Visit to a regional lending service for schools. It owns the class sets, repairs them in its own workshop and pays for every repair. It wants a small tracked robot vehicle that pupils build and program themselves, with a movable arm at the front that carries a distance sensor. Volume: 3,000 a year.

What it must do:
- Drive at 0.15 m/s or more on a level floor, turn on the spot and climb a 15° ramp.
- Follow the 20 mm black line on their white mats and notice crossings.
- Find an obstacle ahead without touching it. The sensor's centre must reach any height from 25 to 75 mm above the floor and keep looking level. It must also look 90° to either side while the vehicle stands still.
- Carry 50 g of pupils' own attachments at the end of the arm. These fix with M3 screws at multiples of 8 mm.
- Run two hours on one 3.7 V, 1,800 mAh 18650 cell, which they stock, and recharge in place from USB within three hours.
- Run at the desk from their 5 V, 4 A supplies with 5.5 x 2.1 mm plugs.
- Stop all drives with one hand control.

It is programmed through the BBC micro:bit card: 51.6 mm wide, 42 mm long, 1.6 mm thick, edge contacts at 1.27 mm. Lamps and buttons must be in view and in reach, and the card must pull out by hand.

It goes back into a tray of 210 x 165 x 140 mm inside, arm straight ahead at whatever height it was left. Mass at most 500 g without attachments.

Use is indoors, on dusty floors, with knocks. Any track, drive or board must be replaceable with hand tools, without scrapping another made part.

Our shop is the usual one for teaching equipment: machining, sheet work, printing, woodwork, finishing and assembly, with outside suppliers for castings, mouldings, rubber, springs, electronics and drives.

The designer's answer:

## What the tracks have to push
I take 410 g for the robot and 50 g on the arm, so 4.5 N of weight. On the ramp that asks for 4.5 x sin 15° = 1.2 N, plus about 0.45 N of rolling drag. Half of it at the track's 20.7 mm neutral radius is 0.017 N m per motor. With no rollers between the drums, the weight rests under them. Turning on the spot over an 86 mm wheelbase and 120 mm between track centres, with friction 0.8, needs 0.8 x 4.5 x 86 / (2 x 120) = 1.3 N per track, or 0.031 N m with the drag.

A plastic 1:90 gear motor gives 0.11 N m at stall and 92 rpm free at 5 V. A third of the stall torque, 0.036 N m, is for steady use and covers both cases. Free speed is 92 / 60 x 2π x 20.7 = 200 mm/s.

## Tracks that slip before the gears suffer
Toothed drums would pass the whole stall force of 0.11 / 0.0199 = 5.5 N into a blocked track and leave the motor stalled. I drive by friction instead, on a smooth drum. The track's 48 inner teeth only guide it, in a groove.

The track is natural rubber, 18 mm wide and 1.95 mm thick under the tread grooves. Stretched 1 %, each run pulls 35 mm² x 7 MPa x 0.01 = 2.4 N. Half a turn round a dusty drum (friction 0.4) then passes 4.8 x (3.5 − 1) / (3.5 + 1) = 2.7 N. The track slips on the floor at 4.5 / 2 x 0.8 = 1.8 N, so the drum holds in normal driving and lets go below stall.

Rubber relaxes, so the idler's screw stands in a slot with 2 mm of travel each way. The idler turns on an aluminium sleeve clamped to the side wall. The drive drum hangs on the motor's own shaft, which carries the 4.8 N and about 1.1 N of the robot's weight without an outer bearing; how its bushes wear is to be tested.

## An arm that keeps the sensor level
A single lever would tip the sensor by up to 38°. A third servo at the head would correct that, but its 0.8 A would raise the 3.8 A peak to 4.6 A, beyond the desk supply. Two pairs of parallel links, 59 mm long with pivots 19 mm apart, keep the head upright for nothing.

The links move from 32° below level to 38° above. The sensor hangs with its centre 22.5 mm below the middle of the head, which brings it down to 19 mm above the floor. Level with the head's middle it would stop at 41 mm and miss the 25 mm target. At the top it reaches 86 mm.

Because the head doesn't tilt, the lift servo sees only the 59 mm lever: (50 + 17 g) x 9.81 x 0.059 = 0.039 N m, plus 0.005 for links and bridge. A metal-geared micro servo gives 0.06 steadily and 0.18 at stall.

The servo drives the right upper link, and a folded bridge carries the motion to the left one. The servo's collar stands 3 mm out of the turret's cheek, so the right links run 4 mm off it and the left ones 0.8 mm.

An equal servo under the deck swings the turret. Its bushes take the arm's overhang with no further bearing. With an attachment centred 10 mm ahead of the head that is 67 g x 9.81 x 85 mm, plus 6 N mm for links and bridge, about 62 N mm.

## Sheet that fits the mass
Chassis, turret, links, bridge, head and wheel discs are 1.5 mm aluminium 5052-H32, painted white; together they weigh about 120 g. In 1 mm steel they would weigh about 230 g and take the robot past 500 g.

The chassis is one folded piece: deck, two side walls for motors and idlers, and a front wall with a shelf for the line sensor. At 3,000 a year laser and press brake suit these shapes, and one bend radius of 1.5 mm serves them all. Rivet holes near the bends of head and bridge are drilled in a jig after folding. The discs, 12,000 a year and all alike, are blanked in a compound die.

## Moulded drums and pressed tracks
Drums are injection moulded in ABS with an even 1.8 mm rim; the guide groove needs two slides in the mould. An acetal coupling with a double-flat socket takes the motor shaft and is screwed into the drum. The tracks are pressed as closed loops, so there is no joint to open.

## Seeing the line and the obstacle
Infrared distance readings change with the colour of the obstacle, so I use ultrasound: two 16 mm transducers, 26 mm apart. Two sensors riding on the line could follow it, but would see the same dark at a crossing. I use four. The inner pair, 14 mm apart, sits on the 20 mm line with 3 mm to each edge; the outer pair, 61 mm apart, finds crossings. They hang 7.4 mm above the floor.

## Card, cell and power
The card lies flat in an edge socket, lamps and buttons upward. Upright, its 42 mm would be a lever for every knock. The expansion board below it stands on four 18 mm nylon pillars, with the cell holder on its underside. The holder dips through a window in the deck; above a closed deck the pillars would have to be about 21 mm. A rubber buffer on each gearbox ends 0.15 mm under the cell, so that a knock can't throw it out of its clips.

The cell feeds a 5 V converter, and a plug in the barrel socket shuts the converter down. The slide switch sits behind both sources and cuts motors and servos together. Two motors at 0.85 A, two servos at 0.8 A and 0.5 A for the rest make 3.8 A.

The card's own USB socket feeds only the card, so it can't charge the cell. The expansion board has a micro-USB socket for that at its right edge, opposite the barrel socket. The legs of its shell are soldered through the board, to hold it against pulls on the lead.

## Leads that follow the arm
The ultrasonic sensor's lead is tied to head, turret and deck, so no movement pulls at a plug. It has 90 mm along the arm for the 84 mm that the lift needs, and a loop behind the turret for the swing. The lift servo's lead hangs slack behind the turret. Motor leads rise between deck and cell holder to the board's front edge.

## Building and repairing it
The swing servo is rolled into its window first, then come pillars, motors, wheels, tracks and line sensor. Turret, lift servo, links and head follow, and the expansion board with cell and card goes on last.

A track comes off after its two discs, with the idler slackened. A motor needs its drum off first, since the drum sits on its shaft and partly covers its screws. The expansion board has to come off too, because the motor's plug doesn't fit through the gap in front of the cell holder. The arm's pivots are nylon push rivets, bought parts that can be renewed.

## Check against the brief
- **Speed:** 0.2 m/s free, about 0.19 with the rolling drag, against 0.15; met by calculation, to be tested under load.
- **Ramp and turning:** met by calculation, 0.017 and 0.031 N m against 0.036, but only with the arm raised: right down, the sensor would strike the foot of the ramp.
- **Line and crossings:** spacing suits the mats; reading at 7.4 mm to be tested.
- **Sensor height:** met, 19 to 86 mm for the 25 to 75 asked, and level but for up to 2° of play in the pivots. Detection itself is to be tested.
- **Looking sideways:** missed below a sensor height of about 61 mm. It works with the arm about 11° above level or higher, where the sensor's board passes 2 mm over the tracks. Lower down it would strike them, so the controller raises the arm that far before it swings it over the tracks. Before release I ask the lending service whether a sideways look from 61 mm up is enough. If not, longer links have to be worked out that carry the head over the tracks and down outside them, within the tray's length and the lift servo's torque; the drawing doesn't have them.
- **50 g attachment:** met for the lift servo, 0.044 N m against 0.06; the swing servo's bushes and the nylon pivots are to be tested.
- **Two hours:** not shown. 1.8 Ah at an estimated 0.9 A is just two hours, with no reserve; the current is to be measured over a lesson, and if it is higher, the motors have to run slower.
- **Charging:** about 2.5 h from a USB charger that gives 1 A, to be tested; missed from a 0.5 A computer port, where 1.8 Ah takes over 3.6 h. So a 1 A USB charger with a micro-USB plug has to come with each robot, which adds to its price; the parts list doesn't have it yet.
- **Desk supply:** open. It is 3.8 A with all four drives stalled, 0.5 A of it estimated; the margin to 4 A is thin and is to be tested. If it fails, the controller has to hold back the motors while the servos move.
- **One stop control:** met; the slide switch, rated 6 A, carries 3.8 A at most and cuts all four drives.
- **Card and attachments:** met; the card lies face up, its rear edge juts 4.5 mm out over a notch for the fingers, and the head has two free holes for M3, 16 mm apart.
- **Tray:** met, 185 x 146 x 125 mm at the worst arm positions, in 210 x 165 x 140.
- **Mass:** met by calculation, about 410 g against 500, to be weighed.
- **Repair:** to be tested in the workshop, above all for the swing servo, which goes in first.
- **Dust, knocks and building by pupils:** to be tried with a class on a school floor.

Weak spots still open: the cell can be changed only with the expansion board off, which the lending service has to judge; the tracks must be tightened again as the rubber relaxes, at an interval still to be found; and drive shafts and swing servo run in plain bushes without outer support, and need outer bearings if these wear too fast.

design.py (build123d, millimetres) builds the pieces and their assembly, and ends with product, the parts list, where each made piece names the folder of its shop programs. Its other words: bodies: what moves as one, the first standing still; joins: how the copies of a body hold; joints: a tree, each at 0 in the pose drawn; holds_by: the pair that keeps a setting, or hand, or load; loops: pins that close a linkage; couples: gears, screws, belts and cables; rolls: how it runs on the floor; cables: drawn only; order: each copy with the way it comes from, and how far; show: about six seconds of the product at work; along: threaded on before the wire is fixed; in_place: wound, tied or threaded where it sits; yearly: how many are made in a year; spec: the ratings, loads, sizes and flows of such a product; turn: leaves its place by turning; drives: what moves each axis; tools: tool points with their payload. Part 1 of 2:

FILE: design.py
"""Tracked micro:bit robot with a parallel-link arm. It faces -y; +x is its left side; y = 0 is the chassis' front wall."""
import math

from build123d import *


# Sheet pieces: aluminium 5052
T = 1.5
BEND_R = 1.5
BEND = BEND_R + T  # outer radius
GRID = 8  # pitch of the accessory holes
GRID_HOLE = 4.2
M3_CLEAR = 3.4
M2_CLEAR = 2.2
PIVOT_HOLE = 3.3
TIE_W, TIE_T, TIE_HEAD = 2.5, 1, (5, 4.7, 3.6)  # cable tie 2.5 x 100
TIE_SPAN, TIE_SLOT = 4.4, (2, 3.5)  # a tie draws the sonar's lead down on the web between two slots
SENSOR_WIRE = 1

# Running gear
AXLE_Z = 22.5
IDLER_Y = 11.5
IDLER_TAKE_UP = 2  # each way, in a slot behind the idler's washer
WHEELBASE = 86
DRIVE_Y = IDLER_Y + WHEELBASE
DRUM_X = 49.5  # inner face of a drum
DRUM_W = 19.5
DRUM_R = 19.9
DRUM_WALL = 1.8
FLANGE_T = 1.3
WEB_Z, WEB_T = 6, 2
GROOVE_R, GROOVE_TOP, GROOVE_FLOOR = 16, 6.8, 5.6
BOSS_D, BOSS_R = 5.8, 8
BOSS_PILOT, PILOT_WAIST = 2.2, 11  # the two core pins of a drive drum's boss meet at this height
HUB_D, HUB_BORE, HUB_L, HUB_Z = 9.4, 6.2, 19.6, -2.5  # idler hub
SLEEVE_D, SLEEVE_L = 6, 20
THRUST_D, THRUST_T = 9, 0.8  # ISO 7093 washers at the hub's ends
DRAFT, PIN_DRAFT, ROOT_R = 1, 0.6, 0.5
DISC_D, DISC_EYE, DISC_HOLE = 43.5, 8, 3.2
DRIVE_TURN, IDLER_TURN = -50, -17  # where the disc screws stand
COUPLING_D, COUPLING_T, COUPLING_HUB_D, COUPLING_HUB_L = 28, 2, 9, 7  # the drum's recess centres its flange
COUPLING_SPARE_R, COUPLING_SPARE_D = 11, 2.5
CENTRE_HOLE = 2.4
TRACK_W = 18
# The smooth drum drives the track by friction. The idler is clamped 1.5 ahead of where the track is just taut: stretched by 1 %, it pulls 2.4 N
# The idler's slot takes up 4 of loop each way: 2.3 of moulding tolerance, 1 of play, and what the rubber relaxes.
TRACK_SHORT, TRACK_TIGHT = 1, 0.15  # between the centres, and on the radius
TRACK_CENTRES = WHEELBASE - TRACK_SHORT  # drawn as moulded
TRACK_R = DRUM_R - TRACK_TIGHT
TRACK_Z = (FLANGE_T + DRUM_W) / 2  # middle of the track on a drum
TEETH = 48
TOOTH_L, TOOTH_W, TOOTH_H, TOOTH_TAPER = 3.2, 5.4, 3.3, 8
TREAD_GAP, TREAD_DEPTH, TREAD_BEVEL, TREAD_DROP = 1.2, 0.8, 2.5, 0.55

# Chassis: z = 0 is the top of the deck
DECK_Z = 41.5
AXLE_DROP = DECK_Z - AXLE_Z
CHASSIS_W = 92
DECK_W = CHASSIS_W - 2 * BEND
DECK_L, TAIL_L, TAIL_W = 119.5, 121, 40
SIDE_H, SIDE_FRONT, SIDE_ROOT, SIDE_REAR = 30.5, -1, 4.5, 106
FRONT_H = 25
NOTCH_W, NOTCH_H, NOTCH_L = 44, 13, 5.2
FRONT_HOLE_X, FRONT_HOLE_DROP, NOSE_HOLE_DROP = 32, 8.5, 17.5
SHELF_L, SHELF_WINDOW_W, SHELF_WINDOW_Y = 28, 74, (6, 21.5)
SHELF_HOLE_Y, SHELF_EAR_R = 23, 4
DECK_HOLE_X, DECK_HOLE_Y = 28, 9.5
DECK_SLOT_Y, DECK_SLOT_L, DECK_SLOT_W = (19.5, 31.5), 8.5, 4.4
LEAD_SLOT_Y, LEAD_SLOT_L, LEAD_SLOT_W = 10.6, 21, 6.6
SERVO_WINDOW = (18, 23.2)
CELL_WINDOW, CELL_WINDOW_Y = (82.6, 30), 88
TAIL_HOLES = [(-20, 109), (20, 109), (-GRID, 114), (0, 114), (GRID, 114)]
SHAFT_HOLE = 11
HOOK_WINDOW, HOOK_Y = (4, 6.5), 64.5
SIDE_WINDOW, SIDE_WINDOW_AT = (17, 19), (40.5, -16.5)
TAB_Y, TAB_L, TAB_H, TAB_Z = 33, 11, 10, -19.5
SPARE_HOLE = (3.5, -25.5)
DECK_TIE = (-12, 54)

# TT gear motor: origin on the shaft, in the face that lies on the side wall
MOTOR_BOX, MOTOR_W, MOTOR_T = (-26.3, 11.3), 22.5, 18.8
MOTOR_CAN_D, MOTOR_CAN_FLAT, MOTOR_END = 20.2, 15.1, -51
MOTOR_HOLE_X, MOTOR_HOLE_PITCH, MOTOR_LUG = 20.5, 17.5, 14.3
MOTOR_TAB_X, MOTOR_TAB_Y = -49, 6
MOTOR_NECK, MOTOR_CAP, MOTOR_NOSE = 11, 5, 2
MOTOR_SCREW_AT, MOTOR_PIN_X = (-24, 6.5), (8, -8.5)  # the screws and pin holes of its case
STRAP_W, STRAP_T, STRAP_END = 9, 0.4, -29.5
SHAFT_D, SHAFT_FLAT, SHAFT_OUT = 5.4, 3.7, 9
SHAFT_PLAY = 0.15

# Micro servo: origin on the output's axis, under the ears
SERVO_L, SERVO_W, SERVO_UP, SERVO_DOWN = 22.8, 12.2, 6.5, 16
SERVO_EARS, SERVO_EAR_T, SERVO_PITCH = 32.3, 2, 27.8
SERVO_MID = SERVO_W / 2 - SERVO_L / 2
SERVO_HOLES = (SERVO_MID + SERVO_PITCH / 2, SERVO_MID - SERVO_PITCH / 2)
COLLAR_D, COLLAR_H, LOBE_D, LOBE_X = 11.6, 4.5, 5.6, -6.6
SPLINE_D, SPLINE_H, SPLINE_TEETH = 4.8, 3, 21
SPLINE_TOP = SERVO_UP + COLLAR_H + SPLINE_H
SERVO_LEAD_Z = 4 - SERVO_DOWN
SERVO_SCREW_INSET = 1.7
HORN_HUB_D, HORN_SOCKET, HORN_CAP = 7.2, 2.6, 1.5
ROUND_HORN_D, ROUND_HORN_CAP, ROUND_HORN_R = 20, 2, 7
ARM_HORN_L, ARM_HORN_T, ARM_HORN_HOLES = 17, 2, (8.1, 12.5)

# Turret: origin on the swing axis, under the base
SWING_Y = 25
SWING_SERVO_Z = DECK_Z - T - SERVO_EAR_T
TURRET_Z = SWING_SERVO_Z + SPLINE_TOP + ROUND_HORN_CAP
TURRET_W, TURRET_L, TURRET_H, TURRET_FRONT = 35, 36, 40.5, -21
TURRET_TOP_L, TURRET_HEEL = 27, 5
PIVOT_Y, PIVOT_Z, PIVOT_PITCH = -9, 28.2, 19  # the upper pivot; the lower lies under it
CHEEK_HOLE_Y, CHEEK_HOLE_Z = 1.3, (11.4, 27.4)
DRIVER_HOLE = 5
SERVO_TILT = 45
KEYHOLE_PLAY = 0.4
TURRET_TIE = (-7.3, 11)

# Links: origin on the turret pivot, x toward the head pivot
LINK_L = 59
LIFT = 11  # above level, as it stands
LIFT_LOW, LIFT_HIGH = -32, 38  # from the sonar just over the floor to the links almost closed
LINK_TIP_R = 3.8
LOWER_ROOT_R, UPPER_ROOT_R = 5, 5.4
LOWER_OUTLINE = [(-2.5, 3.5), (1.4, 6.1, 6), (33, 13.3, 10), (58.5, 5.2, 4), (61.5, 2), (LINK_L, 0), (56, -2), (37.4, 3.9, 4), (3, -3.1)]
UPPER_OUTLINE = [(-1, 5), (3.2, 9, 5), (33.1, 15.3, 10), (57.6, 7.3, 4), (60.5, 2.5), (LINK_L, 0), (56.5, -2.2), (36.9, 4, 4), (3.5, -3.5)]
BRIDGE_AT, BRIDGE_ANGLE = (43.2, 7.1), -18  # middle of the two bridge rivets, and their line
HORN_ANGLE, HORN_SLOT, HORN_SLOT_W = 17, (6.7, 12.6), 2.3
LEFT_GAP, RIGHT_GAP = 0.8, 4  # the servo's collar sets the right links further out
LEFT_X = TURRET_W / 2 + LEFT_GAP  # inner faces of the links
RIGHT_X = -TURRET_W / 2 - RIGHT_GAP
PIVOT_SPACER_L = 3.5
PIVOT_D, RETAINER_BORE = 3, 2.95  # washers and spacers grip their rivet's shank
RIVET_RIM, RIVET_HEAD_H, RIVET_FLANGE = 1.3, 1.4, 0.5  # the head stands this far over the shank
RIVET_NOSE, RIVET_FLARE, RIVET_SLIT, RIVET_PIN = 2.5, 0.35, 0.5, 0.6  # the pin is this share of the shank

# Bridge and head
BRIDGE_W, BRIDGE_L, BRIDGE_H, BRIDGE_DROP = LEFT_X - RIGHT_X, 20, 10.5, 6.2
BRIDGE_SLOT_X, BRIDGE_SLOT_L = 6, 8
HEAD_H, HEAD_DEPTH, HEAD_SETBACK = 32, 12, 7
HEAD_ROW, HEAD_HOLE = 12, 4
HEAD_TIE_Y = 8  # in the right flange, between the pivots
HEAD_SLOT_X, HEAD_SLOT_L = 6.8, 9.4

# Boards
PCB_T = 1.6
PILLAR_H, PILLAR_AF = 18, 6
BOARD_Y, BOARD_Z = 88, DECK_Z + PILLAR_H
BOARD_W, BOARD_L, BOARD_NOTCH = 83, 62, (51, 7.5)
BOARD_HOLES = [(x, y) for y in (-27, 27) for x in (-36, 36)]
BOARD_HOLE = 3.2
FRONT_ROW = -26.5  # switch, servo headers and motor sockets
HEADER_X, HEADER_PITCH, HEADER_BASE, HEADER_PIN = 16.8, 2.54, 2.5, 0.64
MOTOR_SOCKET_X, MOTOR_SOCKET, MOTOR_PITCH = 27, (7.4, 5.8, 7), 2.5  # JST XH
SIDE_SOCKET_Y, SIDE_SOCKET, SENSOR_PITCH = (-6.8, 5.2, 17.2), (11.8, 7.5, 5.3), 2  # JST PH
UPRIGHT_SOCKET = (9.9, 4.5, 6)
SENSOR_PLUG, PLUG_DEPTH, SOCKET_PIN = (8.8, 3.3, 7), 4.5, 0.5
GRIP = 0.04  # sockets are this much tighter than what they take
MOTOR_PLUG = (6, 4.4, 5.7)
SERVO_PLUG = (2.5, 7.7, 14)
SWITCH, SWITCH_PITCH, SWITCH_LEVER, SWITCH_TRAVEL = (12.7, 6.9, 6.5), 4.7, (3.5, 3, 5), 4
JACK_AT, JACK = (43, -17.8), (14.5, 9, 11)
JACK_PINS = [(-13.7, 0), (-7.7, 0), (-10.7, 4.7)]  # PJ-102AH: centre pin, sleeve, switch
USB_AT, USB = (-42.5, -19.5), (5.5, 7.5, 2.6)  # micro-USB, for charging
USB_LEGS = [(4, -3.55), (4, 3.55)]
EDGE_SOCKET, EDGE_SOCKET_Y, EDGE_PITCH = (56.4, 10.5, 11), -13.2, 1.27  # micro:bit edge connector
ANCHOR_X, ANCHOR_W, ANCHOR_L = 26.7, 2, 1.6  # its solder anchors
MIC_AT, MIC_D, MIC_H = (29.6, 4.5), 6, 2.7
FINE_HOLE, LEAD_HOLE, HEAVY_HOLE = 0.8, 1, 1.6
CARD_W, CARD_L, CARD_Y, CARD_RISE = 51.6, 42, -14, 7.8  # BBC micro:bit
LAMP_Y, LAMP_PITCH, BUTTON_X, BUTTON_Y = 20, 4.1, 20.8, 20.6
HOLDER, HOLDER_Y, HOLDER_WALL = (77, 21, 20), -1, 1.5
HOLDER_SLOT_X, HOLDER_SLOT, EYELET_WELL = 34.5, (2.4, 8), (7, 0.5)
HOLDER_SCREW_X, HOLDER_SCREW_Z = 18, 1.8  # the tops of its two screws
HOLDER_LEAD_D, HOLDER_LEAD_AT, CELL_PAD = 1.8, (35.8, 7.5), (29.7, 12)  # its leads and their pads
CELL_D, CELL_L, CELL_RISE = 18.4, 65, 11.4  # 18650
BUFFER_D, BUFFER_TIP, BUFFER_H = 10, 8.4, 5  # on each gearbox, 0.15 under the cell, so that a knock can't throw it out of its clips
SONAR_OUTLINE = [(9.5, 3.8, 3), (22.5, -2, 3), (22.5, -20, 3), (9.5, -24.8, 3)]  # right half, from the middle hole
CAN_X, CAN_Y, CAN_D, CAN_H = 13, -10.5, 16, 12
CAN_PITCH, CAN_PIN, CAN_HOLE = 10, 1, 1.2  # 400ST160 and 400SR160
CRYSTAL_Y, CRYSTAL, CRYSTAL_PITCH = -18.3, (11, 4, 3.5), 4.88
SONAR_SOCKET_Y = -22  # on the back
LINE_BAR, LINE_STEM, LINE_HOLE_Y = (70, 13), (24, 40), 16  # from the board's front edge
REFLEX_X, REFLEX_Y = (-30.5, -7, 7, 30.5), 6.5
REFLEX, REFLEX_PINS, REFLEX_CLIPS, REFLEX_CLIP_HOLE = (5.8, 10.2, 7), (2.54, 5.5), 3.8, 2.5  # TCRT5000
LINE_WASHER_T = 0.5

# Fasteners: head diameter and height; across flats and height
PAN = {2: (4, 1.6), 2.2: (4.2, 1.8), 2.9: (5.5, 2.4), 3: (5.6, 2.4)}
COUNTERSUNK_D, COUNTERSUNK_H = 6, 1.5  # M3
NUT = {2: (4, 1.6), 3: (5.5, 2.4)}
WASHER_T = 0.5

UP = (Align.CENTER, Align.CENTER, Align.MIN)
DOWN = (Align.CENTER, Align.CENTER, Align.MAX)
SIDES = (1, -1)  # left, right


def polar(r, angle):
    return r * math.cos(math.radians(angle)), r * math.sin(math.radians(angle))


def outline(corners):
    """A polygon of (x, y) or (x, y, radius) corners."""
    points = [c[:2] for c in corners]
    turn = sum(a[0] * b[1] - b[0] * a[1] for a, b in zip(points, points[1:] + points[:1]))
    with BuildSketch() as shape:
        Polygon(*(points if turn > 0 else points[::-1]), align=None)
        for x, y, *radius in corners:
            if radius:
                fillet(shape.vertices().sort_by_distance((x, y, 0))[0], radius[0])
    return shape.sketch


def both_halves(corners):
    return corners + [(-x, *rest) for x, *rest in corners[::-1]]


def channel(width, height):
    """Section of a folded U whose back lies on y = 0; a negative height hangs its legs down."""
    w, t = width / 2, math.copysign(T, height)
    return outline([(w, 0, BEND), (w, height), (w - T, height), (w - T, t, BEND_R), (T - w, t, BEND_R), (T - w, height), (-w, height), (-w, 0, BEND)])


def drafted(r, depth, angle=DRAFT):
    return r - depth * math.tan(math.radians(angle))


def tie_slots():
    """For a cable tie round a lead that runs along y."""
    with BuildSketch() as slots:
        with GridLocations(TIE_SPAN + TIE_SLOT[0], 0, 2, 1):
            RectangleRounded(*TIE_SLOT, 0.4)
    return slots.sketch


# ---------------------------------------------------------------- sheet pieces

def make_chassis():
    with BuildPart() as chassis:
        # side walls
        with BuildSketch(Plane.XZ.offset(-SIDE_FRONT)):
            add(channel(CHASSIS_W, -SIDE_H))
        extrude(amount=SIDE_FRONT - SIDE_REAR)
        with BuildSketch(Plane.YZ):
            add(outline([(SIDE_ROOT, 1), (SIDE_REAR, 1), (SIDE_REAR, -SIDE_H, 4), (SIDE_FRONT, -SIDE_H, 4),
                         (SIDE_FRONT, -BEND - T, 3), (SIDE_ROOT, -BEND - T, 1)]))
        extrude(amount=CHASSIS_W, both=True, mode=Mode.INTERSECT)
        # front wall and sensor shelf
        with BuildSketch(Plane.YZ):
            add(outline([(SIDE_REAR, 0), (0, 0, BEND), (0, -FRONT_H, BEND), (SHELF_L, -FRONT_H), (SHELF_L, T - FRONT_H),
                         (T, T - FRONT_H, BEND_R), (T, -T, BEND_R), (SIDE_REAR, -T)]))
        extrude(amount=DECK_W / 2, both=True)
        fillet([e for e in chassis.edges().filter_by(Axis.Z) if abs(e.center().Y - SHELF_L) < 0.01], 2)
        # tail
        with BuildSketch():
            add(outline(both_halves([(DECK_W / 2, SIDE_REAR), (DECK_W / 2, DECK_L, 3), (TAIL_W / 2 + 2, DECK_L, 3), (TAIL_W / 2 - 2, TAIL_L, 3)])))
        extrude(amount=-T)
        # deck openings
        with BuildSketch():
            with Locations((0, CELL_WINDOW_Y)):
                RectangleRounded(*CELL_WINDOW, 3)
            with Locations((0, SWING_Y - SERVO_MID)):
                RectangleRounded(*SERVO_WINDOW, 0.5)
            with Locations(*[(0, SWING_Y - x) for x in SERVO_HOLES]):
                Circle(M2_CLEAR / 2)
            with Locations((0, LEAD_SLOT_Y)):
                SlotOverall(LEAD_SLOT_L, LEAD_SLOT_W)
            columns = [s * DECK_HOLE_X + d for s in SIDES for d in (-GRID / 2, GRID / 2)]
            with Locations(*[(x, DECK_HOLE_Y) for x in columns], *TAIL_HOLES):
                Circle(GRID_HOLE / 2)
            with Locations(*[(x, y) for x in columns for y in DECK_SLOT_Y]):
                SlotOverall(DECK_SLOT_L, DECK_SLOT_W, rotation=90)
            with Locations(*[(x, BOARD_Y + y) for x, y in BOARD_HOLES]):
                Circle(M3_CLEAR / 2)
            with Locations(DECK_TIE):
                add(tie_slots())
        extrude(amount=-T, mode=Mode.SUBTRACT)
        # notch through the front bend, and the front wall's holes
        with BuildSketch():
            RectangleRounded(NOTCH_W, 2 * NOTCH_L, 2)
        extrude(amount=-BEND, mode=Mode.SUBTRACT)
        with BuildSketch(Plane.XZ):
            RectangleRounded(NOTCH_W, 2 * NOTCH_H, 1)
            with Locations(*[(s * FRONT_HOLE_X, -FRONT_HOLE_DROP - d) for s in SIDES for d in (0, GRID)]):
                Circle(HEAD_HOLE / 2)
            with Locations(*[(x, -NOSE_HOLE_DROP) for x in (-GRID, 0, GRID)]):
                Circle(M3_CLEAR / 2)
        extrude(amount=-T, mode=Mode.SUBTRACT)
        # window for the line sensor
        front, rear = SHELF_WINDOW_Y
        with BuildSketch(Plane.XY.offset(-FRONT_H)) as shelf:
            with Locations((0, (front + rear) / 2)):
                RectangleRounded(SHELF_WINDOW_W, rear - front, 2)
            with Locations((-GRID, SHELF_HOLE_Y), (GRID, SHELF_HOLE_Y)):
                Circle(SHELF_EAR_R, mode=Mode.SUBTRACT)
                Circle(M3_CLEAR / 2)
        extrude(amount=T, mode=Mode.SUBTRACT)
        # axles and motors
        with BuildSketch(Plane.YZ.offset(-CHASSIS_W / 2), Plane.YZ.offset(CHASSIS_W / 2 - T)):
            with Locations((IDLER_Y, -AXLE_DROP)):
                SlotCenterToCenter(2 * IDLER_TAKE_UP, M3_CLEAR)
            with Locations(*[(DRIVE_Y - MOTOR_HOLE_X, s * MOTOR_HOLE_PITCH / 2 - AXLE_DROP) for s in SIDES]):
                Circle(BOARD_HOLE / 2)
            with Locations((DRIVE_Y, -AXLE_DROP)):
                Circle(SHAFT_HOLE / 2)
            with Locations((HOOK_Y, -AXLE_DROP)):
                RectangleRounded(*HOOK_WINDOW, 0.5)
            with Locations(SIDE_WINDOW_AT):
                RectangleRounded(*SIDE_WINDOW, 1)
            with Locations(SPARE_HOLE):
                Circle(HEAD_HOLE / 2)
        extrude(amount=T, mode=Mode.SUBTRACT)
        # a tab is folded in from each side window
        wall, root = CHASSIS_W / 2, TAB_Y + BEND
        with BuildSketch(Plane.XY.offset(TAB_Z)):
            tab = outline([(wall, TAB_Y - 2), (wall, root, BEND), (wall - TAB_L, root), (wall - TAB_L, root - T), (wall - T, root - T, BEND_R), (wall - T, TAB_Y - 2)])
            add(tab)
            mirror(tab, Plane.YZ)
        extrude(amount=TAB_H / 2, both=True)
    return chassis.part


def make_turret():
    rear = TURRET_FRONT + TURRET_L
    with BuildPart() as turret:
        with BuildSketch(Plane.XZ):
            add(channel(TURRET_W, TURRET_H + 1))
        extrude(amount=TURRET_L, both=True)
        with BuildSketch(Plane.YZ):
            add(outline([(TURRET_FRONT, -1), (rear, -1), (rear, TURRET_HEEL, 10), (TURRET_FRONT + TURRET_TOP_L, TURRET_H, 15), (TURRET_FRONT, TURRET_H, 7)]))
        extrude(amount=TURRET_W, both=True, mode=Mode.INTERSECT)
        # base: holes for the round horn and a cable tie
        with BuildSketch():
            Circle(DRIVER_HOLE / 2)
            with PolarLocations(ROUND_HORN_R, 4):
                Circle(M2_CLEAR / 2)
            with Locations(TURRET_TIE):
                add(tie_slots())
        extrude(amount=T, mode=Mode.SUBTRACT)
        # left cheek
        with BuildSketch(Plane.YZ.offset(TURRET_W / 2)):
            with Locations((PIVOT_Y, PIVOT_Z), (PIVOT_Y, PIVOT_Z - PIVOT_PITCH)):
                Circle(PIVOT_HOLE / 2)
            with Locations(*[(CHEEK_HOLE_Y, z) for z in CHEEK_HOLE_Z]):
                Circle(HEAD_HOLE / 2)
        extrude(amount=-T, mode=Mode.SUBTRACT)
        # right cheek: keyhole for the lift servo's collar
        with BuildSketch(Plane.YZ.offset(-TURRET_W / 2)):
            with Locations((PIVOT_Y, PIVOT_Z - PIVOT_PITCH)):
                Circle(PIVOT_HOLE / 2)
            with Locations(Location((PIVOT_Y, PIVOT_Z), 180 - SERVO_TILT)):
                Circle((COLLAR_D + KEYHOLE_PLAY) / 2)
                with Locations((LOBE_X, 0)):
                    Circle((LOBE_D + KEYHOLE_PLAY) / 2)
                with Locations(*[(x, 0) for x in SERVO_HOLES]):
                    Circle(M2_CLEAR / 2)
        extrude(amount=T, mode=Mode.SUBTRACT)
    return turret.part


def link_blank(corners, root_r):
    """A dog-leg with a round eye at each end and the head pivot's hole."""
    with BuildSketch() as blank:
        add(outline(corners))
        Circle(root_r)
        with Locations((LINK_L, 0)):
            Circle(LINK_TIP_R)
        fillet([blank.vertices().sort_by_distance(p)[0] for p in ((root_r, -2.8, 0), (LINK_L - LINK_TIP_R, -1.8, 0))], 4)
        with Locations((LINK_L, 0)):
            Circle(PIVOT_HOLE / 2, mode=Mode.SUBTRACT)
    return blank.sketch


def make_lower_link():
    with BuildPart() as link:
        with BuildSketch():
            add(link_blank(LOWER_OUTLINE, LOWER_ROOT_R))
            Circle(PIVOT_HOLE / 2, mode=Mode.SUBTRACT)
        extrude(amount=T)
    return link.part


def upper_blank():
    with BuildSketch() as blank:
        add(link_blank(UPPER_OUTLINE, UPPER_ROOT_R))
        with Locations(Location(BRIDGE_AT, BRIDGE_ANGLE)):
            with GridLocations(GRID, 0, 2, 1):
                Circle(GRID_HOLE / 2, mode=Mode.SUBTRACT)
    return blank.sketch


def make_upper_link():
    with BuildPart() as link:
        with BuildSketch():
            add(upper_blank())
            Circle(PIVOT_HOLE / 2, mode=Mode.SUBTRACT)
        extrude(amount=T)
    return link.part


def make_drive_link():
    near, far = HORN_SLOT
    with BuildPart() as link:
        with BuildSketch():
            add(upper_blank())
            Circle(HORN_HUB_D / 2 + 0.15, mode=Mode.SUBTRACT)
            with Locations(polar((near + far) / 2, HORN_ANGLE)):
                SlotCenterToCenter(far - near, HORN_SLOT_W, rotation=HORN_ANGLE, mode=Mode.SUBTRACT)
        extrude(amount=T)
    return link.part


def make_bridge():
    """Ties the two upper links together; z = 0 is its top."""
    with BuildPart() as bridge:
        with BuildSketch(Plane.XZ):
            add(channel(BRIDGE_W, -BRIDGE_H))
        extrude(amount=BRIDGE_L / 2, both=True)
        fillet(bridge.edges().filter_by(Axis.X).group_by(Axis.Z)[0], 3)
        with BuildSketch():
            with GridLocations(2 * BRIDGE_SLOT_X, GRID, 2, 2):
                SlotOverall(BRIDGE_SLOT_L, GRID_HOLE)
        extrude(amount=-T, mode=Mode.SUBTRACT)
        with BuildSketch(Plane.YZ):
            with Locations((-GRID / 2, -BRIDGE_DROP), (GRID / 2, -BRIDGE_DROP)):
                Circle(GRID_HOLE / 2)
        extrude(amount=BRIDGE_W, both=True, mode=Mode.SUBTRACT)
    return bridge.part


def make_head():
    """Origin in the middle of its front face."""
    with BuildPart() as head:
        with BuildSketch():
            add(channel(TURRET_W, HEAD_DEPTH))
        extrude(amount=HEAD_H / 2, both=True)
        fillet(head.edges().filter_by(Axis.X).group_by(Axis.Y)[-1], 5)
        with BuildSketch(Plane.XZ):
            with GridLocations(2 * GRID, 2 * HEAD_ROW, 2, 2):
                Circle(HEAD_HOLE / 2)
            with GridLocations(0, 2 * GRID, 1, 2):
                Circle(HEAD_HOLE / 2)
            with GridLocations(2 * HEAD_SLOT_X, 0, 2, 1):
                SlotOverall(HEAD_SLOT_L, GRID_HOLE)
        extrude(amount=-T, mode=Mode.SUBTRACT)
        with BuildSketch(Plane.YZ):
            with Locations(*[(HEAD_SETBACK, s * PIVOT_PITCH / 2) for s in SIDES]):
                Circle(PIVOT_HOLE / 2)
        extrude(amount=TURRET_W, both=True, mode=Mode.SUBTRACT)
        with BuildSketch(Plane.YZ.offset(-TURRET_W / 2)):
            with Locations(Location((HEAD_TIE_Y, 0), 90)):
                add(tie_slots())
        extrude(amount=T, mode=Mode.SUBTRACT)
    return head.part


def make_wheel_disc():
    with BuildPart() as disc:
        with BuildSketch():
            Circle(DISC_D / 2)
            Circle(DISC_EYE / 2, mode=Mode.SUBTRACT)
            with PolarLocations(BOSS_R, 2):
                Circle(DISC_HOLE / 2, mode=Mode.SUBTRACT)
        extrude(amount=T)
    return disc.part


# ---------------------------------------------------------------- moulded pieces

def drum_outside():
    """(r, z) along the outside of a drum: flange, seat, groove for the guide teeth, seat."""
    return [(DISC_D / 2, 0), (DISC_D / 2, FLANGE_T - 0.2), (DRUM_R, FLANGE_T),
            (DRUM_R, TRACK_Z - GROOVE_TOP / 2, 0.8), (GROOVE_R, TRACK_Z - GROOVE_FLOOR / 2, ROOT_R),
            (GROOVE_R, TRACK_Z + GROOVE_FLOOR / 2, ROOT_R), (DRUM_R, TRACK_Z + GROOVE_TOP / 2, 0.8),
            (DRUM_R, DRUM_W - 0.5), (DRUM_R - 0.5, DRUM_W)]


def drum_section(bore):
    """Rim of even wall on a web, with a recess for the coupling on the inner side."""
    rim, well = DRUM_R - DRUM_WALL, GROOVE_R - DRUM_WALL
    inner, outer = TRACK_Z - GROOVE_TOP / 2 - DRUM_WALL, TRACK_Z + GROOVE_TOP / 2 + DRUM_WALL
    web = WEB_Z + WEB_T
    return outline(drum_outside() + [
        (rim, DRUM_W), (drafted(rim, DRUM_W - outer), outer, 0.8), (well, outer, 1.2), (drafted(well, outer - web), web, 0.8),
        (bore / 2, web), (bore / 2, WEB_Z), (well - 0.1, WEB_Z), (well + 0.2, inner), (drafted(rim, inner), inner, 0.8), (rim, 0)])


def screw_boss():
    high = DRUM_W - WEB_Z - WEB_T
    with BuildPart() as boss:
        with BuildSketch(Plane.XZ):
            r = BOSS_D / 2
            add(outline([(0, -0.5), (r + 0.6, -0.5), (r + 0.6, 0), (r, 0, ROOT_R), (drafted(r, high), high), (0, high)]))
        revolve(axis=Axis.Z)
    return boss.part


def cored_hole(d, floor, mouth):
    """What a core pin leaves: d at its floor, wider by the draft toward its chamfered mouth."""
    neck = mouth - math.copysign(0.3, mouth - floor)
    r = drafted(d / 2, -abs(neck - floor), PIN_DRAFT)
    with BuildPart() as hole:
        with BuildSketch(Plane.XZ):
            add(outline([(0, floor), (d / 2, floor), (r, neck), (r + 0.3, mouth), (0, mouth)]))
        revolve(axis=Axis.Z)
    return hole.part


def make_drive_drum():
    with BuildPart() as drum:
        with BuildSketch(Plane.XZ):
            add(drum_section(CENTRE_HOLE))
        revolve(axis=Axis.Z)
        with Locations((0, 0, WEB_Z + WEB_T)):
            with PolarLocations(BOSS_R, 4):
                add(screw_boss())
        with PolarLocations(BOSS_R, 4):
            for mouth in (WEB_Z, DRUM_W):
                add(cored_hole(BOSS_PILOT, PILOT_WAIST, mouth), mode=Mode.SUBTRACT)
    return drum.part


def make_idler_drum():
    web, top = WEB_Z + WEB_T, HUB_Z + HUB_L
    with BuildPart() as drum:
        with BuildSketch(Plane.XZ):
            add(drum_section(HUB_BORE))
            add(outline([(0, HUB_Z), (drafted(HUB_D / 2, WEB_Z - HUB_Z), HUB_Z), (HUB_D / 2, WEB_Z, ROOT_R), (HUB_D / 2 + 1, WEB_Z),
                         (HUB_D / 2 + 1, web), (HUB_D / 2, web, ROOT_R), (drafted(HUB_D / 2, top - web), top), (0, top)]))
        revolve(axis=Axis.Z)
        with Locations((0, 0, web)):
            with PolarLocations(BOSS_R, 2):
                add(screw_boss())
        # ribs tie the bosses to the hub
        with BuildSketch(Plane.XY.offset(web)):
            with PolarLocations((HUB_D + 2 * BOSS_R - BOSS_D) / 4, 2):
                Rectangle(3, 3)
        extrude(amount=top - web - 1, taper=DRAFT)
        with PolarLocations(BOSS_R, 2):
            add(cored_hole(BOSS_PILOT, web + 1, DRUM_W), mode=Mode.SUBTRACT)
        # the bore is narrowest under the middle of the track
        for mouth in (HUB_Z, top):
            add(cored_hole(HUB_BORE, TRACK_Z, mouth), mode=Mode.SUBTRACT)
    return drum.part


def double_flat(play=0):
    with BuildSketch() as shape:
        Circle((SHAFT_D + play) / 2)
        Rectangle(SHAFT_FLAT + play, 2 * SHAFT_D, mode=Mode.INTERSECT)
    return shape.sketch


def make_coupling():
    """z = 0 is the floor of its socket, on the end of the motor's shaft."""
    with BuildPart() as coupling:
        Cone(COUPLING_D / 2, drafted(COUPLING_D / 2, COUPLING_T), COUPLING_T, align=UP)
        Cone(drafted(COUPLING_HUB_D / 2, COUPLING_HUB_L), COUPLING_HUB_D / 2, COUPLING_HUB_L, align=DOWN)
        fillet(coupling.edges().filter_by(GeomType.CIRCLE).group_by(Axis.Z)[1].sort_by(SortBy.RADIUS)[0], 0.8)
        with BuildSketch():
            add(double_flat(SHAFT_PLAY))  # TT motor shaft
        extrude(amount=-COUPLING_HUB_L, mode=Mode.SUBTRACT)
        chamfer(coupling.faces().sort_by(Axis.Z)[0].inner_wires()[0].edges(), 0.4)
        with BuildSketch():
            Circle(CENTRE_HOLE / 2)
            with PolarLocations(BOSS_R, 4):
                Circle(DISC_HOLE / 2)
            with PolarLocations(COUPLING_SPARE_R, 3, start_angle=45):
                Circle(COUPLING_SPARE_D / 2)
        extrude(amount=COUPLING_T, mode=Mode.SUBTRACT)
    return coupling.part


def along_track(radius):
    """One place a tooth round the loop, x along it and y pointing outward."""
    neutral = (TRACK_R + AXLE_Z - TREAD_DEPTH) / 2
    half = TRACK_CENTRES + math.pi * neutral
    places = []
    for k in range(TEETH // 2):
        run = (k + 0.5) * 2 * half / TEETH
        turn = math.degrees(max(run - TRACK_CENTRES, 0) / neutral)
        x, y = polar(radius, 90 - turn)
        places.append(Location((min(run, TRACK_CENTRES) - TRACK_CENTRES / 2 + x, y), -turn))
    return places + [Rot(0, 0, 180) * p for p in places]


def make_track():
    """The loop lies in XY, its width along z."""
    with BuildPart() as tooth:
        with BuildSketch(Plane.XZ.offset(-0.3)):
            Rectangle(TOOTH_L, TOOTH_W)
        extrude(amount=TOOTH_H + 0.3, taper=TOOTH_TAPER)
    with BuildPart() as track:
        with BuildSketch():
            SlotCenterToCenter(TRACK_CENTRES, 2 * AXLE_Z)
        extrude(amount=TRACK_W / 2 - TREAD_BEVEL, both=True)
        for face in track.faces().filter_by(Plane.XY):
            extrude(face, amount=TREAD_BEVEL, taper=math.degrees(math.atan(TREAD_DROP / TREAD_BEVEL)))
        with BuildSketch():
            SlotCenterToCenter(TRACK_CENTRES, 2 * TRACK_R)
            with Locations(*along_track(AXLE_Z)):
                Rectangle(TREAD_GAP, 2 * TREAD_DEPTH)
        extrude(amount=TRACK_W, both=True, mode=Mode.SUBTRACT)
        with Locations(*along_track(TRACK_R)):
            add(tooth.part)
    return track.part


# ---------------------------------------------------------------- circuit boards

def row(count, pitch):
    return [(k - (count - 1) / 2) * pitch for k in range(count)]


def make_expansion_board():
    w, l, (notch_w, notch_l) = BOARD_W / 2, BOARD_L / 2, BOARD_NOTCH
    with BuildPart() as board:
        with BuildSketch():
            add(outline(both_halves([(w, -l, 3), (w, l, 3), (notch_w / 2, l, 2), (notch_w / 2, l - notch_l, 2)])))
            with Locations(*BOARD_HOLES, *[(s * HOLDER_SCREW_X, HOLDER_Y) for s in SIDES]):
                Circle(BOARD_HOLE / 2, mode=Mode.SUBTRACT)
            with Locations(*[(s * HEADER_X, FRONT_ROW) for s in SIDES]):
                with GridLocations(HEADER_PITCH, HEADER_PITCH, 3, 3):
                    Circle(LEAD_HOLE / 2, mode=Mode.SUBTRACT)
            with Locations(*[(s * MOTOR_SOCKET_X + x, FRONT_ROW) for s in SIDES for x in row(2, MOTOR_PITCH)],
                           *[(USB_AT[0] + x, USB_AT[1] + y) for x, y in USB_LEGS]):
                Circle(LEAD_HOLE / 2, mode=Mode.SUBTRACT)
            with Locations(*[(x, FRONT_ROW) for x in row(3, SWITCH_PITCH)], *[(JACK_AT[0] + x, JACK_AT[1] + y) for x, y in JACK_PINS],
                           *both_halves([CELL_PAD])):
                Circle(HEAVY_HOLE / 2, mode=Mode.SUBTRACT)
        extrude(amount=PCB_T)
    return board.part


def make_sonar_board():
    with BuildPart() as board:
        with BuildSketch():
            add(outline(both_halves(SONAR_OUTLINE)))
            with GridLocations(GRID, 0, 3, 1):
                Circle(HEAD_HOLE / 2, mode=Mode.SUBTRACT)
            with Locations(*[(s * CAN_X, CAN_Y + y) for s in SIDES for y in row(2, CAN_PITCH)]):
                Circle(CAN_HOLE / 2, mode=Mode.SUBTRACT)
            with Locations(*[(x, SONAR_SOCKET_Y) for x in row(4, SENSOR_PITCH)]):
                Circle(FINE_HOLE / 2, mode=Mode.SUBTRACT)
        extrude(amount=PCB_T)
    return board.part


def make_line_board():
    """The sensors hang under it; trimmer, lamps and chips look up through the shelf's window. y = 0 is its front edge."""
    (bar_w, bar_l), (stem_w, stem_l) = LINE_BAR, LINE_STEM
    with BuildPart() as board:
        with BuildSketch():
            add(outline(both_halves([(bar_w / 2, 0, 2), (bar_w / 2, bar_l, 3), (stem_w / 2, bar_l, 3), (stem_w / 2, stem_l, 3)])))
            with Locations((0, LINE_HOLE_Y + GRID / 2)):
                with GridLocations(2 * GRID, GRID, 2, 2):
                    Circle(BOARD_HOLE / 2, mode=Mode.SUBTRACT)
            with Locations(*[(x, REFLEX_Y) for x in REFLEX_X]):
                with GridLocations(*REFLEX_PINS, 2, 2):
                    Circle(LEAD_HOLE / 2, mode=Mode.SUBTRACT)
                with GridLocations(REFLEX_CLIPS, 0, 2, 1):
                    Circle(REFLEX_CLIP_HOLE / 2, mode=Mode.SUBTRACT)
        extrude(amount=PCB_T)
    return board.part


# ---------------------------------------------------------------- bought drives

def sunk_screw(d):
    """The hollow that shows a case screw: a ring round its head and a cross in it, under z = 0."""
    with BuildPart() as hollow:
        Cylinder(d / 2 + 0.2, 0.8, align=DOWN)
        with Locations((0, 0, -0.2)):
            Cylinder(d / 2, 1, align=DOWN, mode=Mode.SUBTRACT)
        with PolarLocations(0, 2, angular_range=180):
            Box(0.6 * d, 0.15 * d, 0.8, align=DOWN)
    return hollow.part


def make_gear_motor():
    """Gearbox and motor housing; the shaft points to +z, the motor lies at -x."""
    back, front = MOTOR_BOX
    with BuildPart() as box:
        with BuildSketch():
            add(outline([(back, -MOTOR_W / 2), (front, -MOTOR_W / 2, 5), (front, MOTOR_W / 2, 5), (back, MOTOR_W / 2)]))
        extrude(amount=-MOTOR_T)
        with BuildSketch(Plane.XY.offset(-MOTOR_T / 3)):  # seam of its halves
            rim = outline([(back, -MOTOR_W / 2), (front, -MOTOR_W / 2, 5), (front, MOTOR_W / 2, 5), (back, MOTOR_W / 2)])
            add(rim)
            offset(rim, -0.2, mode=Mode.SUBTRACT)
        extrude(amount=0.25, mode=Mode.SUBTRACT)
        with BuildSketch(Plane.YZ.offset(back)):
            with Locations((0, -MOTOR_T / 2)):
                Circle(MOTOR_W / 2)
                Rectangle(MOTOR_W, MOTOR_T - 1, mode=Mode.INTERSECT)
        extrude(amount=-MOTOR_NECK)
        with Locations(*[(HOOK_Y - DRIVE_Y, 0, z) for z in (0, -MOTOR_T)]):
            Box(2, 4, 2)  # hooks of the motor's strap
        with BuildSketch(Plane.XY.offset(-MOTOR_T / 2)):
            with Locations((MOTOR_LUG - 1, 0)):
                RectangleRounded(7.4, 5.4, 1)
        extrude(amount=1.5, both=True)
        Cylinder(4.5, 0.4, align=UP)
        with Locations((MOTOR_LUG, 0), *[(-MOTOR_HOLE_X, y) for y in row(2, MOTOR_HOLE_PITCH)]):
            Hole(1.55)
        with Locations((0, 0, 0.4)):
            Hole(SHAFT_D / 2 + 0.05, MOTOR_T - 1)
        with Locations(Location((0, 0, -MOTOR_T), (180, 0, 0))):
            with Locations(*[(MOTOR_SCREW_AT[0], s * MOTOR_SCREW_AT[1]) for s in SIDES]):
                add(sunk_screw(3), mode=Mode.SUBTRACT)
        with Locations(*[(x, y) for x in MOTOR_PIN_X for y in row(2, MOTOR_HOLE_PITCH)]):
            Hole(0.9)
    return box.part


def make_motor_can():
    with BuildPart() as can:
        with BuildSketch(Plane.YZ.offset(MOTOR_BOX[0] - MOTOR_NECK)):
            with Locations((0, -MOTOR_T / 2)):
                Circle(MOTOR_CAN_D / 2)
                Rectangle(MOTOR_W, MOTOR_CAN_FLAT, mode=Mode.INTERSECT)
        extrude(amount=MOTOR_END - MOTOR_BOX[0] + MOTOR_NECK)
        with BuildSketch(Plane.YZ.offset(MOTOR_END + MOTOR_CAP)):  # seam of the end cap
            with Locations((0, -MOTOR_T / 2)):
                Circle(MOTOR_CAN_D / 2 - 0.2)
                Rectangle(MOTOR_W, MOTOR_CAN_FLAT - 0.4, mode=Mode.INTERSECT)
        core = extrude(amount=0.25, mode=Mode.PRIVATE)
        with Locations((MOTOR_END + MOTOR_CAP, 0, -MOTOR_T / 2)):
            Box(0.25, MOTOR_W, MOTOR_W, align=(Align.MIN, Align.CENTER, Align.CENTER), mode=Mode.SUBTRACT)
        add(core)
        with BuildSketch(Plane.YZ.offset(MOTOR_END)):
            with Locations((0, -MOTOR_T / 2)):
                Circle(4)  # rear bearing
        extrude(amount=-MOTOR_NOSE)
        with Locations(*[(MOTOR_TAB_X, s * MOTOR_TAB_Y, -(MOTOR_T + MOTOR_CAN_FLAT) / 2) for s in SIDES]):
            Box(2, 0.4, 4)  # solder tabs
    return can.part


def make_motor_strap():
    """Runs round the motor's end and hooks to both sides of the gearbox."""
    half, nose = (MOTOR_T - 1) / 2, MOTOR_END - MOTOR_NOSE
    with BuildPart() as strap:
        with BuildSketch(Plane.XZ):
            with Locations((0, -MOTOR_T / 2)):
                for grow, mode in ((STRAP_T, Mode.ADD), (0, Mode.SUBTRACT)):
                    add(outline([(STRAP_END, -half - grow), (STRAP_END, half + grow), (nose - grow, half + grow, 3 + grow), (nose - grow, -half - grow, 3 + grow)]), mode=mode)
        extrude(amount=STRAP_W / 2, both=True)
        with Locations((HOOK_Y - DRIVE_Y - 1, 0)):
            Box(4, 4.4, 3 * MOTOR_T, mode=Mode.SUBTRACT)
    return strap.part


def make_motor_shaft():
    with BuildPart() as shaft:
        with Locations((0, 0, 1)):
            Cylinder(SHAFT_D / 2, MOTOR_T - 0.5, align=DOWN)
        with BuildSketch():
            add(double_flat())
        extrude(amount=SHAFT_OUT)
        with Locations((0, 0, SHAFT_OUT)):
            Hole(0.85, 8)
    return shaft.part


def make_servo_case():
    with BuildPart() as case:
        with BuildSketch(Plane.XY.offset(-SERVO_DOWN)):
            with Locations((SERVO_MID, 0)):
                RectangleRounded(SERVO_L, SERVO_W, 0.6)
        extrude(amount=SERVO_DOWN + SERVO_UP)
        with BuildSketch(Plane.XY.offset(-1), Plane.XY.offset(2 - SERVO_DOWN)):  # seams of lid and floor
            with Locations((SERVO_MID, 0)):
                Rectangle(SERVO_L + 1, SERVO_W + 1)
                RectangleRounded(SERVO_L - 0.4, SERVO_W - 0.4, 0.4, mode=Mode.SUBTRACT)
        extrude(amount=0.25, mode=Mode.SUBTRACT)
        with BuildSketch():
            with Locations((SERVO_MID, 0)):
                RectangleRounded(SERVO_EARS, SERVO_W, 1)
            with Locations(*[(x, 0) for x in SERVO_HOLES]):
                Circle(M2_CLEAR / 2, mode=Mode.SUBTRACT)
        extrude(amount=SERVO_EAR_T)
        with BuildSketch(Plane.XY.offset(SERVO_UP)):
            Circle(COLLAR_D / 2)
            with Locations((LOBE_X, 0)):
                Circle(LOBE_D / 2)
        extrude(amount=COLLAR_H)
        with Locations((0, 0, SERVO_UP + COLLAR_H)):
            Hole(SPLINE_D / 2 + 0.04, 6)
        with Locations(Location((SERVO_MID, 0, -SERVO_DOWN), (180, 0, 0))):
            with GridLocations(SERVO_L - 2 * SERVO_SCREW_INSET, SERVO_W - 2 * SERVO_SCREW_INSET, 2, 2):
                add(sunk_screw(2), mode=Mode.SUBTRACT)
    return case.part


def spline():
    with BuildSketch() as shape:
        Polygon(*[polar(SPLINE_D / 2 - 0.25 * (k % 2), 180 * k / SPLINE_TEETH) for k in range(2 * SPLINE_TEETH)], align=None)
    return shape.sketch


def make_servo_output():
    with BuildPart() as output:
        with Locations((0, 0, SERVO_UP + COLLAR_H + 0.2)):
            Cylinder(SPLINE_D / 2, 6.1, align=DOWN)
        with BuildSketch(Plane.XY.offset(SPLINE_TOP)):
            add(spline())
        extrude(amount=-SPLINE_H)
        with Locations((0, 0, SPLINE_TOP)):
            Hole(1, 6)
    return output.part


def make_round_horn():
    """z = 0 lies on the end of the spline."""
    with BuildPart() as horn:
        with Locations((0, 0, -HORN_SOCKET)):
            Cylinder(HORN_HUB_D / 2, HORN_SOCKET, align=UP)
        Cylinder(ROUND_HORN_D / 2, ROUND_HORN_CAP, align=UP)
        with BuildSketch():
            add(spline())
        extrude(amount=-HORN_SOCKET, mode=Mode.SUBTRACT)
        Hole(M2_CLEAR / 2)
        with PolarLocations(ROUND_HORN_R, 4):
            Hole(1)
    return horn.part


def make_arm_horn():
    with BuildPart() as horn:
        with Locations((0, 0, -HORN_SOCKET)):
            Cylinder(HORN_HUB_D / 2, HORN_SOCKET + HORN_CAP, align=UP)
        with BuildSketch(Plane.XY.offset(HORN_CAP)):
            add(outline([(0, -3.3), (ARM_HORN_L, -2.2, 2), (ARM_HORN_L, 2.2, 2), (0, 3.3)]))
            with Locations(*[(r, 0) for r in ARM_HORN_HOLES]):
                Circle(M2_CLEAR / 2, mode=Mode.SUBTRACT)
        extrude(amount=-ARM_HORN_T)
        with BuildSketch():
            add(spline())
        extrude(amount=-HORN_SOCKET, mode=Mode.SUBTRACT)
        Hole(M2_CLEAR / 2)
    return horn.part


# ---------------------------------------------------------------- bought electrics: z = 0 is the board's face

def make_edge_socket():
    w, l, h = EDGE_SOCKET
    with BuildPart() as socket:
        Box(w, l, h, align=UP)
        chamfer(socket.edges().filter_by(Axis.X).group_by(Axis.Z)[-1], 0.4)
        with Locations((0, CARD_Y - EDGE_SOCKET_Y, CARD_RISE + GRIP / 2)):
            Box(CARD_W - GRIP, l, PCB_T - GRIP, align=(Align.CENTER, Align.MIN, Align.MIN), mode=Mode.SUBTRACT)
    return socket.part


def make_edge_contacts():
    """The forty contacts come down the socket's back to their pads; two anchors beside its mouth take the card's leverage."""
    back = -EDGE_SOCKET[1] / 2
    with BuildPart() as contact:
        with BuildSketch(Plane.YZ):
            add(outline([(back, 0), (back, CARD_RISE + 1), (back - 0.3, CARD_RISE + 1), (back - 0.3, 0.3), (back - 2, 0.3), (back - 2, 0)]))
        extrude(amount=0.2, both=True)
    with BuildPart() as contacts:
        with GridLocations(EDGE_PITCH, 0, 40, 1):
            add(contact.part)
        with Locations(*[(s * ANCHOR_X, -back) for s in SIDES]):
            Box(ANCHOR_W, ANCHOR_L, 0.3, align=(Align.CENTER, Align.MIN, Align.MIN))
            Box(ANCHOR_W, 0.3, 5, align=(Align.CENTER, Align.MIN, Align.MIN))
    return contacts.part


def make_card():
    """y = 0 is its contact edge."""
    with BuildPart() as card:
        with BuildSketch():
            add(outline(both_halves([(CARD_W / 2, 0, 1), (CARD_W / 2, CARD_L, 3)])))
            with Locations(*[(x, 6.5) for x in row(5, 11.1)]):
                Circle(2, mode=Mode.SUBTRACT)
        extrude(amount=PCB_T)
        for x, y, *size in ((-20, 38, 8, 6, 5.5), (0, 21, 10, 10, 3), (13, 27, 7, 7, 1), (-13, 27, 6, 6, 1), (-10, 38, 5, 5, 3)):
            with Locations((x, y)):
                Box(*size, align=DOWN)  # battery socket, speaker, chips, reset button
    return card.part


def make_card_lamps():
    with BuildPart() as lamps:
        with GridLocations(LAMP_PITCH, LAMP_PITCH, 5, 5):
            Box(1.2, 2, 0.7, align=UP)
    return lamps.part


def make_card_button():
    with BuildPart() as button:
        Box(6.2, 6.2, 3.2, align=UP)
        Cylinder(1.75, 4.6, align=UP)
        with GridLocations(4.4, 4.4, 2, 2):
            Cylinder(0.5, 3.6, align=UP)
    return button.part


def make_card_usb():
    with BuildPart() as usb:
        Box(7.5, 5.5, 2.6, align=DOWN)
        with Locations((0, 1, -0.3)):
            Box(6.9, 5.5, 2, align=DOWN, mode=Mode.SUBTRACT)
    return usb.part


def make_side_socket():
    """Its mouth lies on y = 0 and looks to +y."""
    w, l, h = SIDE_SOCKET
    with BuildPart() as socket:
        Box(w, l, h, align=(Align.CENTER, Align.MAX, Align.MIN))
        with BuildSketch(Plane.XZ):
            with Locations((0, h / 2)):
                add(plug_section(SENSOR_PLUG, GRIP))
        extrude(amount=PLUG_DEPTH, mode=Mode.SUBTRACT)
        with Locations(*[(x, -l, 0) for x in row(4, SENSOR_PITCH)]):
            Box(0.5, 1.6, 0.4, align=UP)  # solder tails
        with Locations(*[(x, -PLUG_DEPTH, h / 2) for x in row(4, SENSOR_PITCH)]):
            Box(SOCKET_PIN, PLUG_DEPTH - 1, SOCKET_PIN, align=(Align.CENTER, Align.MIN, Align.CENTER))
    return socket.part


def plug_section(size, less=0):
    """A plug's nose with its key."""
    w, l, _ = size
    with BuildSketch() as shape:
        Rectangle(w - less, l - less)
        with Locations((0, l / 2)):
            Rectangle(w / 3, 0.6)
    return shape.sketch


def make_upright_socket(size, plug, poles, pitch):
    with BuildPart() as socket:
        Box(*size, align=UP)
        with BuildSketch(Plane.XY.offset(size[2])):
            add(plug_section(plug, GRIP))
        extrude(amount=-PLUG_DEPTH, mode=Mode.SUBTRACT)
        with Locations(*[(s * size[0] / 2, 0, size[2]) for s in SIDES]):
            Box(2, 1, 3.5, align=DOWN, mode=Mode.SUBTRACT)  # slits that let the walls spring
        with Locations(*[(x, 0, size[2] - 1) for x in row(poles, pitch)]):
            Box(SOCKET_PIN, SOCKET_PIN, size[2] + 2, align=DOWN)
    return socket.part


def make_sonar_socket():
    return make_upright_socket(UPRIGHT_SOCKET, SENSOR_PLUG, 4, SENSOR_PITCH)


def make_motor_socket():
    return make_upright_socket(MOTOR_SOCKET, MOTOR_PLUG, 2, MOTOR_PITCH)

def make_plug(size, poles, pitch):
    """z = 0 is its nose; a rim at the back is for the fingers."""
    w, l, h = size
    with BuildPart() as plug:
        extrude(plug_section(size), amount=h)
        chamfer(plug.faces().sort_by(Axis.Z)[0].edges(), 0.12)
        with Locations((0, 0, h)):
            Box(w + 1, l + 0.8, 1, align=DOWN)
        with GridLocations(pitch, 0, poles, 1):
            Box(SOCKET_PIN + 0.2, SOCKET_PIN + 0.2, PLUG_DEPTH, align=UP, mode=Mode.SUBTRACT)
    return plug.part


def make_sensor_plug():
    return make_plug(SENSOR_PLUG, 4, SENSOR_PITCH)


def make_motor_plug():
    return make_plug(MOTOR_PLUG, 2, MOTOR_PITCH)


def make_servo_header():
    with BuildPart() as header:
        Box(3 * HEADER_PITCH, 3 * HEADER_PITCH, HEADER_BASE, align=UP)
        with GridLocations(HEADER_PITCH, HEADER_PITCH, 3, 3):
            Box(HEADER_PIN - GRIP, HEADER_PIN - GRIP, 3 * HEADER_BASE, mode=Mode.SUBTRACT)
    return header.part


def make_header_pins():
    with BuildPart() as pins:
        with Locations((0, 0, -3)):
            with GridLocations(HEADER_PITCH, HEADER_PITCH, 3, 3):
                Box(HEADER_PIN, HEADER_PIN, 11.5, align=UP)
    return pins.part


def make_servo_plug():
    with BuildPart() as plug:
        Box(*SERVO_PLUG, align=UP)
        chamfer(plug.edges().filter_by(Axis.Z).group_by(Axis.X)[0], 0.5)  # key
        with GridLocations(0, HEADER_PITCH, 1, 3):
            Box(HEADER_PIN - GRIP, HEADER_PIN - GRIP, 7, align=UP, mode=Mode.SUBTRACT)
    return plug.part


def make_switch():
    lever_l, lever_w, _ = SWITCH_LEVER
    with BuildPart() as switch:
        Box(*SWITCH, align=UP)
        with Locations((0, 0, SWITCH[2])):
            Box(lever_l + SWITCH_TRAVEL + 0.1, lever_w + 0.2, 4, mode=Mode.SUBTRACT)
        with Locations(*[(x, s * SWITCH[1] / 2, 2) for x in row(2, 6.5) for s in SIDES]):
            Box(2.5, 0.6, 1.2, mode=Mode.SUBTRACT)  # windows of the frame
        with Locations(*[(0, s * SWITCH[1] / 2) for s in SIDES]):
            Box(1.4, 0.6, 3, align=UP, mode=Mode.SUBTRACT)  # notches between its tabs
        with GridLocations(SWITCH_PITCH, 0, 3, 1):
            Box(1.2, 0.4, 3.2, align=DOWN)
    return switch.part


def make_switch_lever():
    l, w, h = SWITCH_LEVER
    with BuildPart() as lever:
        with Locations((0, 0, -1.95)):
            Box(l, w, h + 1.95, align=UP)
    return lever.part


def make_barrel_socket():
    """For a 5.5 x 2.1 plug; its mouth lies on x = 0 and looks to +x."""
    l, w, h = JACK
    axis = h - w / 2
    with BuildPart() as jack:
        with BuildSketch(Plane.YZ):
            add(outline(both_halves([(w / 2, 0), (w / 2, h - 0.4, 4)])))
        extrude(amount=-l)
        Box(3.5, w, h, align=(Align.MAX, Align.CENTER, Align.MIN))
        with BuildSketch(Plane.YZ):
            with Locations((0, axis)):
                Circle(3.2)
                Circle(1, mode=Mode.SUBTRACT)
        extrude(amount=-9.5, mode=Mode.SUBTRACT)
        with Locations(*JACK_PINS[:2]):
            Box(0.4, 1.2, 3.2, align=DOWN)
        with Locations(JACK_PINS[2]):
            Box(1.2, 0.4, 6.4)
    return jack.part


def make_usb_socket():
    """Its mouth lies on x = 0 and looks to -x; the legs of its shell go through the board."""
    l, w, h = USB
    inward = (Align.MIN, Align.CENTER, Align.MIN)
    with BuildPart() as usb:
        Box(l, w, h, align=inward)
        with Locations((0, 0, 0.3)):
            Box(l - 1, w - 0.6, h - 0.6, align=inward, mode=Mode.SUBTRACT)
        with Locations((1, 0, 1)):
            Box(l - 1.5, 3.7, 0.6, align=inward)  # tongue
        with Locations(*USB_LEGS):
            Box(0.8, 0.4, 2.6, align=DOWN)
    return usb.part


def make_microphone():
    with BuildPart() as mic:
        Cylinder(MIC_D / 2, MIC_H, align=UP)
        fillet(mic.edges().sort_by(Axis.Z)[-1], 0.3)
    return mic.part


def make_cell_holder():
    """The cell lies along x, and two clips keep it in; the leads leave toward -y."""
    l, w, h = HOLDER
    room, clip, (well_d, well_depth), (lead_x, lead_z) = CELL_D + 0.5, 14, EYELET_WELL, HOLDER_LEAD_AT
    with BuildPart() as holder:
        Box(l, w, h, align=UP)
        fillet(holder.edges().filter_by(Axis.X).group_by(Axis.Z)[-1], 0.8)
        with BuildSketch(Plane.YZ):
            with Locations((0, CELL_RISE)):
                Circle(room / 2)
                Rectangle(room, h, align=(Align.CENTER, Align.MIN))
        extrude(amount=l / 2 - HOLDER_WALL, both=True, mode=Mode.SUBTRACT)
        with BuildSketch(Plane.YZ):
            with Locations((0, CELL_RISE)):
                with Locations(*[(s * room / 2, 3.9) for s in SIDES]):
                    Ellipse(0.75, 1.6)  # lips of the clips
        extrude(amount=clip / 2, both=True)
        with Locations(*[(s * (clip + 2) / 2, 0, 5) for s in SIDES]):
            Box(2, 2 * w, h, align=UP, mode=Mode.SUBTRACT)
        with Locations(*[(s * HOLDER_SLOT_X, 0, h) for s in SIDES]):
            Box(HOLDER_SLOT[0], 2 * w, HOLDER_SLOT[1], align=DOWN, mode=Mode.SUBTRACT)
        # eyelets, each in a well
        with Locations(*[Location((s * l / 2, 0, CELL_RISE), (0, s * 90, 0)) for s in SIDES]):
            CounterBoreHole(1.5, well_d / 2, well_depth, HOLDER_WALL)
        with Locations(*[Location((s * lead_x, 0, lead_z), (90, 0, 0)) for s in SIDES]):
            Cylinder(HOLDER_LEAD_D / 2 + 0.15, w, align=UP, mode=Mode.SUBTRACT)
        with Locations(*[(s * HOLDER_SCREW_X, 0, HOLDER_SCREW_Z) for s in SIDES]):
            CounterSinkHole(BOARD_HOLE / 2, COUNTERSUNK_D / 2, HOLDER_SCREW_Z, 90)
            Cylinder(COUNTERSUNK_D / 2 + 0.1, 2, align=UP, mode=Mode.SUBTRACT)
    return holder.part


def make_holder_contact():
    """A leaf on an eyelet, drawn 0.3 into the cell; the lead is soldered to its foot."""
    wall, tip, foot = HOLDER[0] / 2 - HOLDER_WALL, CELL_L / 2 - 0.3, HOLDER_LEAD_AT[1] - 2
    with BuildPart() as contact:
        with BuildSketch(Plane.XZ):
            add(outline([(wall, foot), (wall, 18), (wall - 1.5, 18), (tip, CELL_RISE + 1), (tip, CELL_RISE - 1.5),
                         (tip + 0.3, CELL_RISE - 1.5), (tip + 0.3, CELL_RISE + 0.9), (wall - 1.3, 17.7), (wall - 0.3, 17.7), (wall - 0.3, foot)]))
        extrude(amount=1.5, both=True)
        with Locations(Plane.YZ.offset(wall)):
            with Locations((0, CELL_RISE)):
                Cylinder(1.5, HOLDER_WALL, align=UP)
                with Locations((0, 0, HOLDER_WALL - EYELET_WELL[1])):
                    Cylinder(2.5, EYELET_WELL[1], align=UP)
                with Locations((0, 0, HOLDER_WALL)):
                    Hole(0.8, 1)
    return contact.part


def make_cell():
    with BuildPart() as cell:
        Cylinder(CELL_D / 2, CELL_L - 1.2, align=UP)
        chamfer(cell.edges().filter_by(GeomType.CIRCLE), 0.4)
        Cylinder(3.3, CELL_L, align=UP)
    return cell.part


def make_sonar_can():
    with BuildPart() as can:
        Cylinder(CAN_D / 2, CAN_H, align=UP)
        fillet(can.edges().sort_by(Axis.Z)[-1], 0.5)
        with Locations((0, 0, CAN_H)):
            Hole(CAN_D / 2 - 1.4, 1.5)
        with GridLocations(0, CAN_PITCH, 1, 2):
            Cylinder(CAN_PIN / 2, 3, align=DOWN)
    return can.part


def make_sonar_mesh():
    with BuildPart() as mesh:
        Cylinder(CAN_D / 2 - 1.4, 0.8, align=UP)
        with Locations((0, 0, 0.8)):
            Cone(1, 3.5, 0.5, align=DOWN, mode=Mode.SUBTRACT)  # the sound cone that shows through it
    return mesh.part


def make_crystal():
    l, w, h = CRYSTAL
    with BuildPart() as crystal:
        with BuildSketch():
            SlotOverall(l, w)
        extrude(amount=h)
        fillet(crystal.faces().sort_by(Axis.Z)[-1].edges(), 0.5)
    return crystal.part


def make_reflex_sensor():
    with BuildPart() as sensor:
        Box(*REFLEX, align=UP)
        with Locations((0, 0, REFLEX[2])):
            with GridLocations(0, 4.4, 1, 2):
                Hole(1.6, 1)
        with GridLocations(*REFLEX_PINS, 2, 2):
            Box(0.5, 0.5, 2.8, align=DOWN)
        with GridLocations(REFLEX_CLIPS, 0, 2, 1):
            Box(1.4, 1.6, 2.6, align=DOWN)  # clips
    return sensor.part
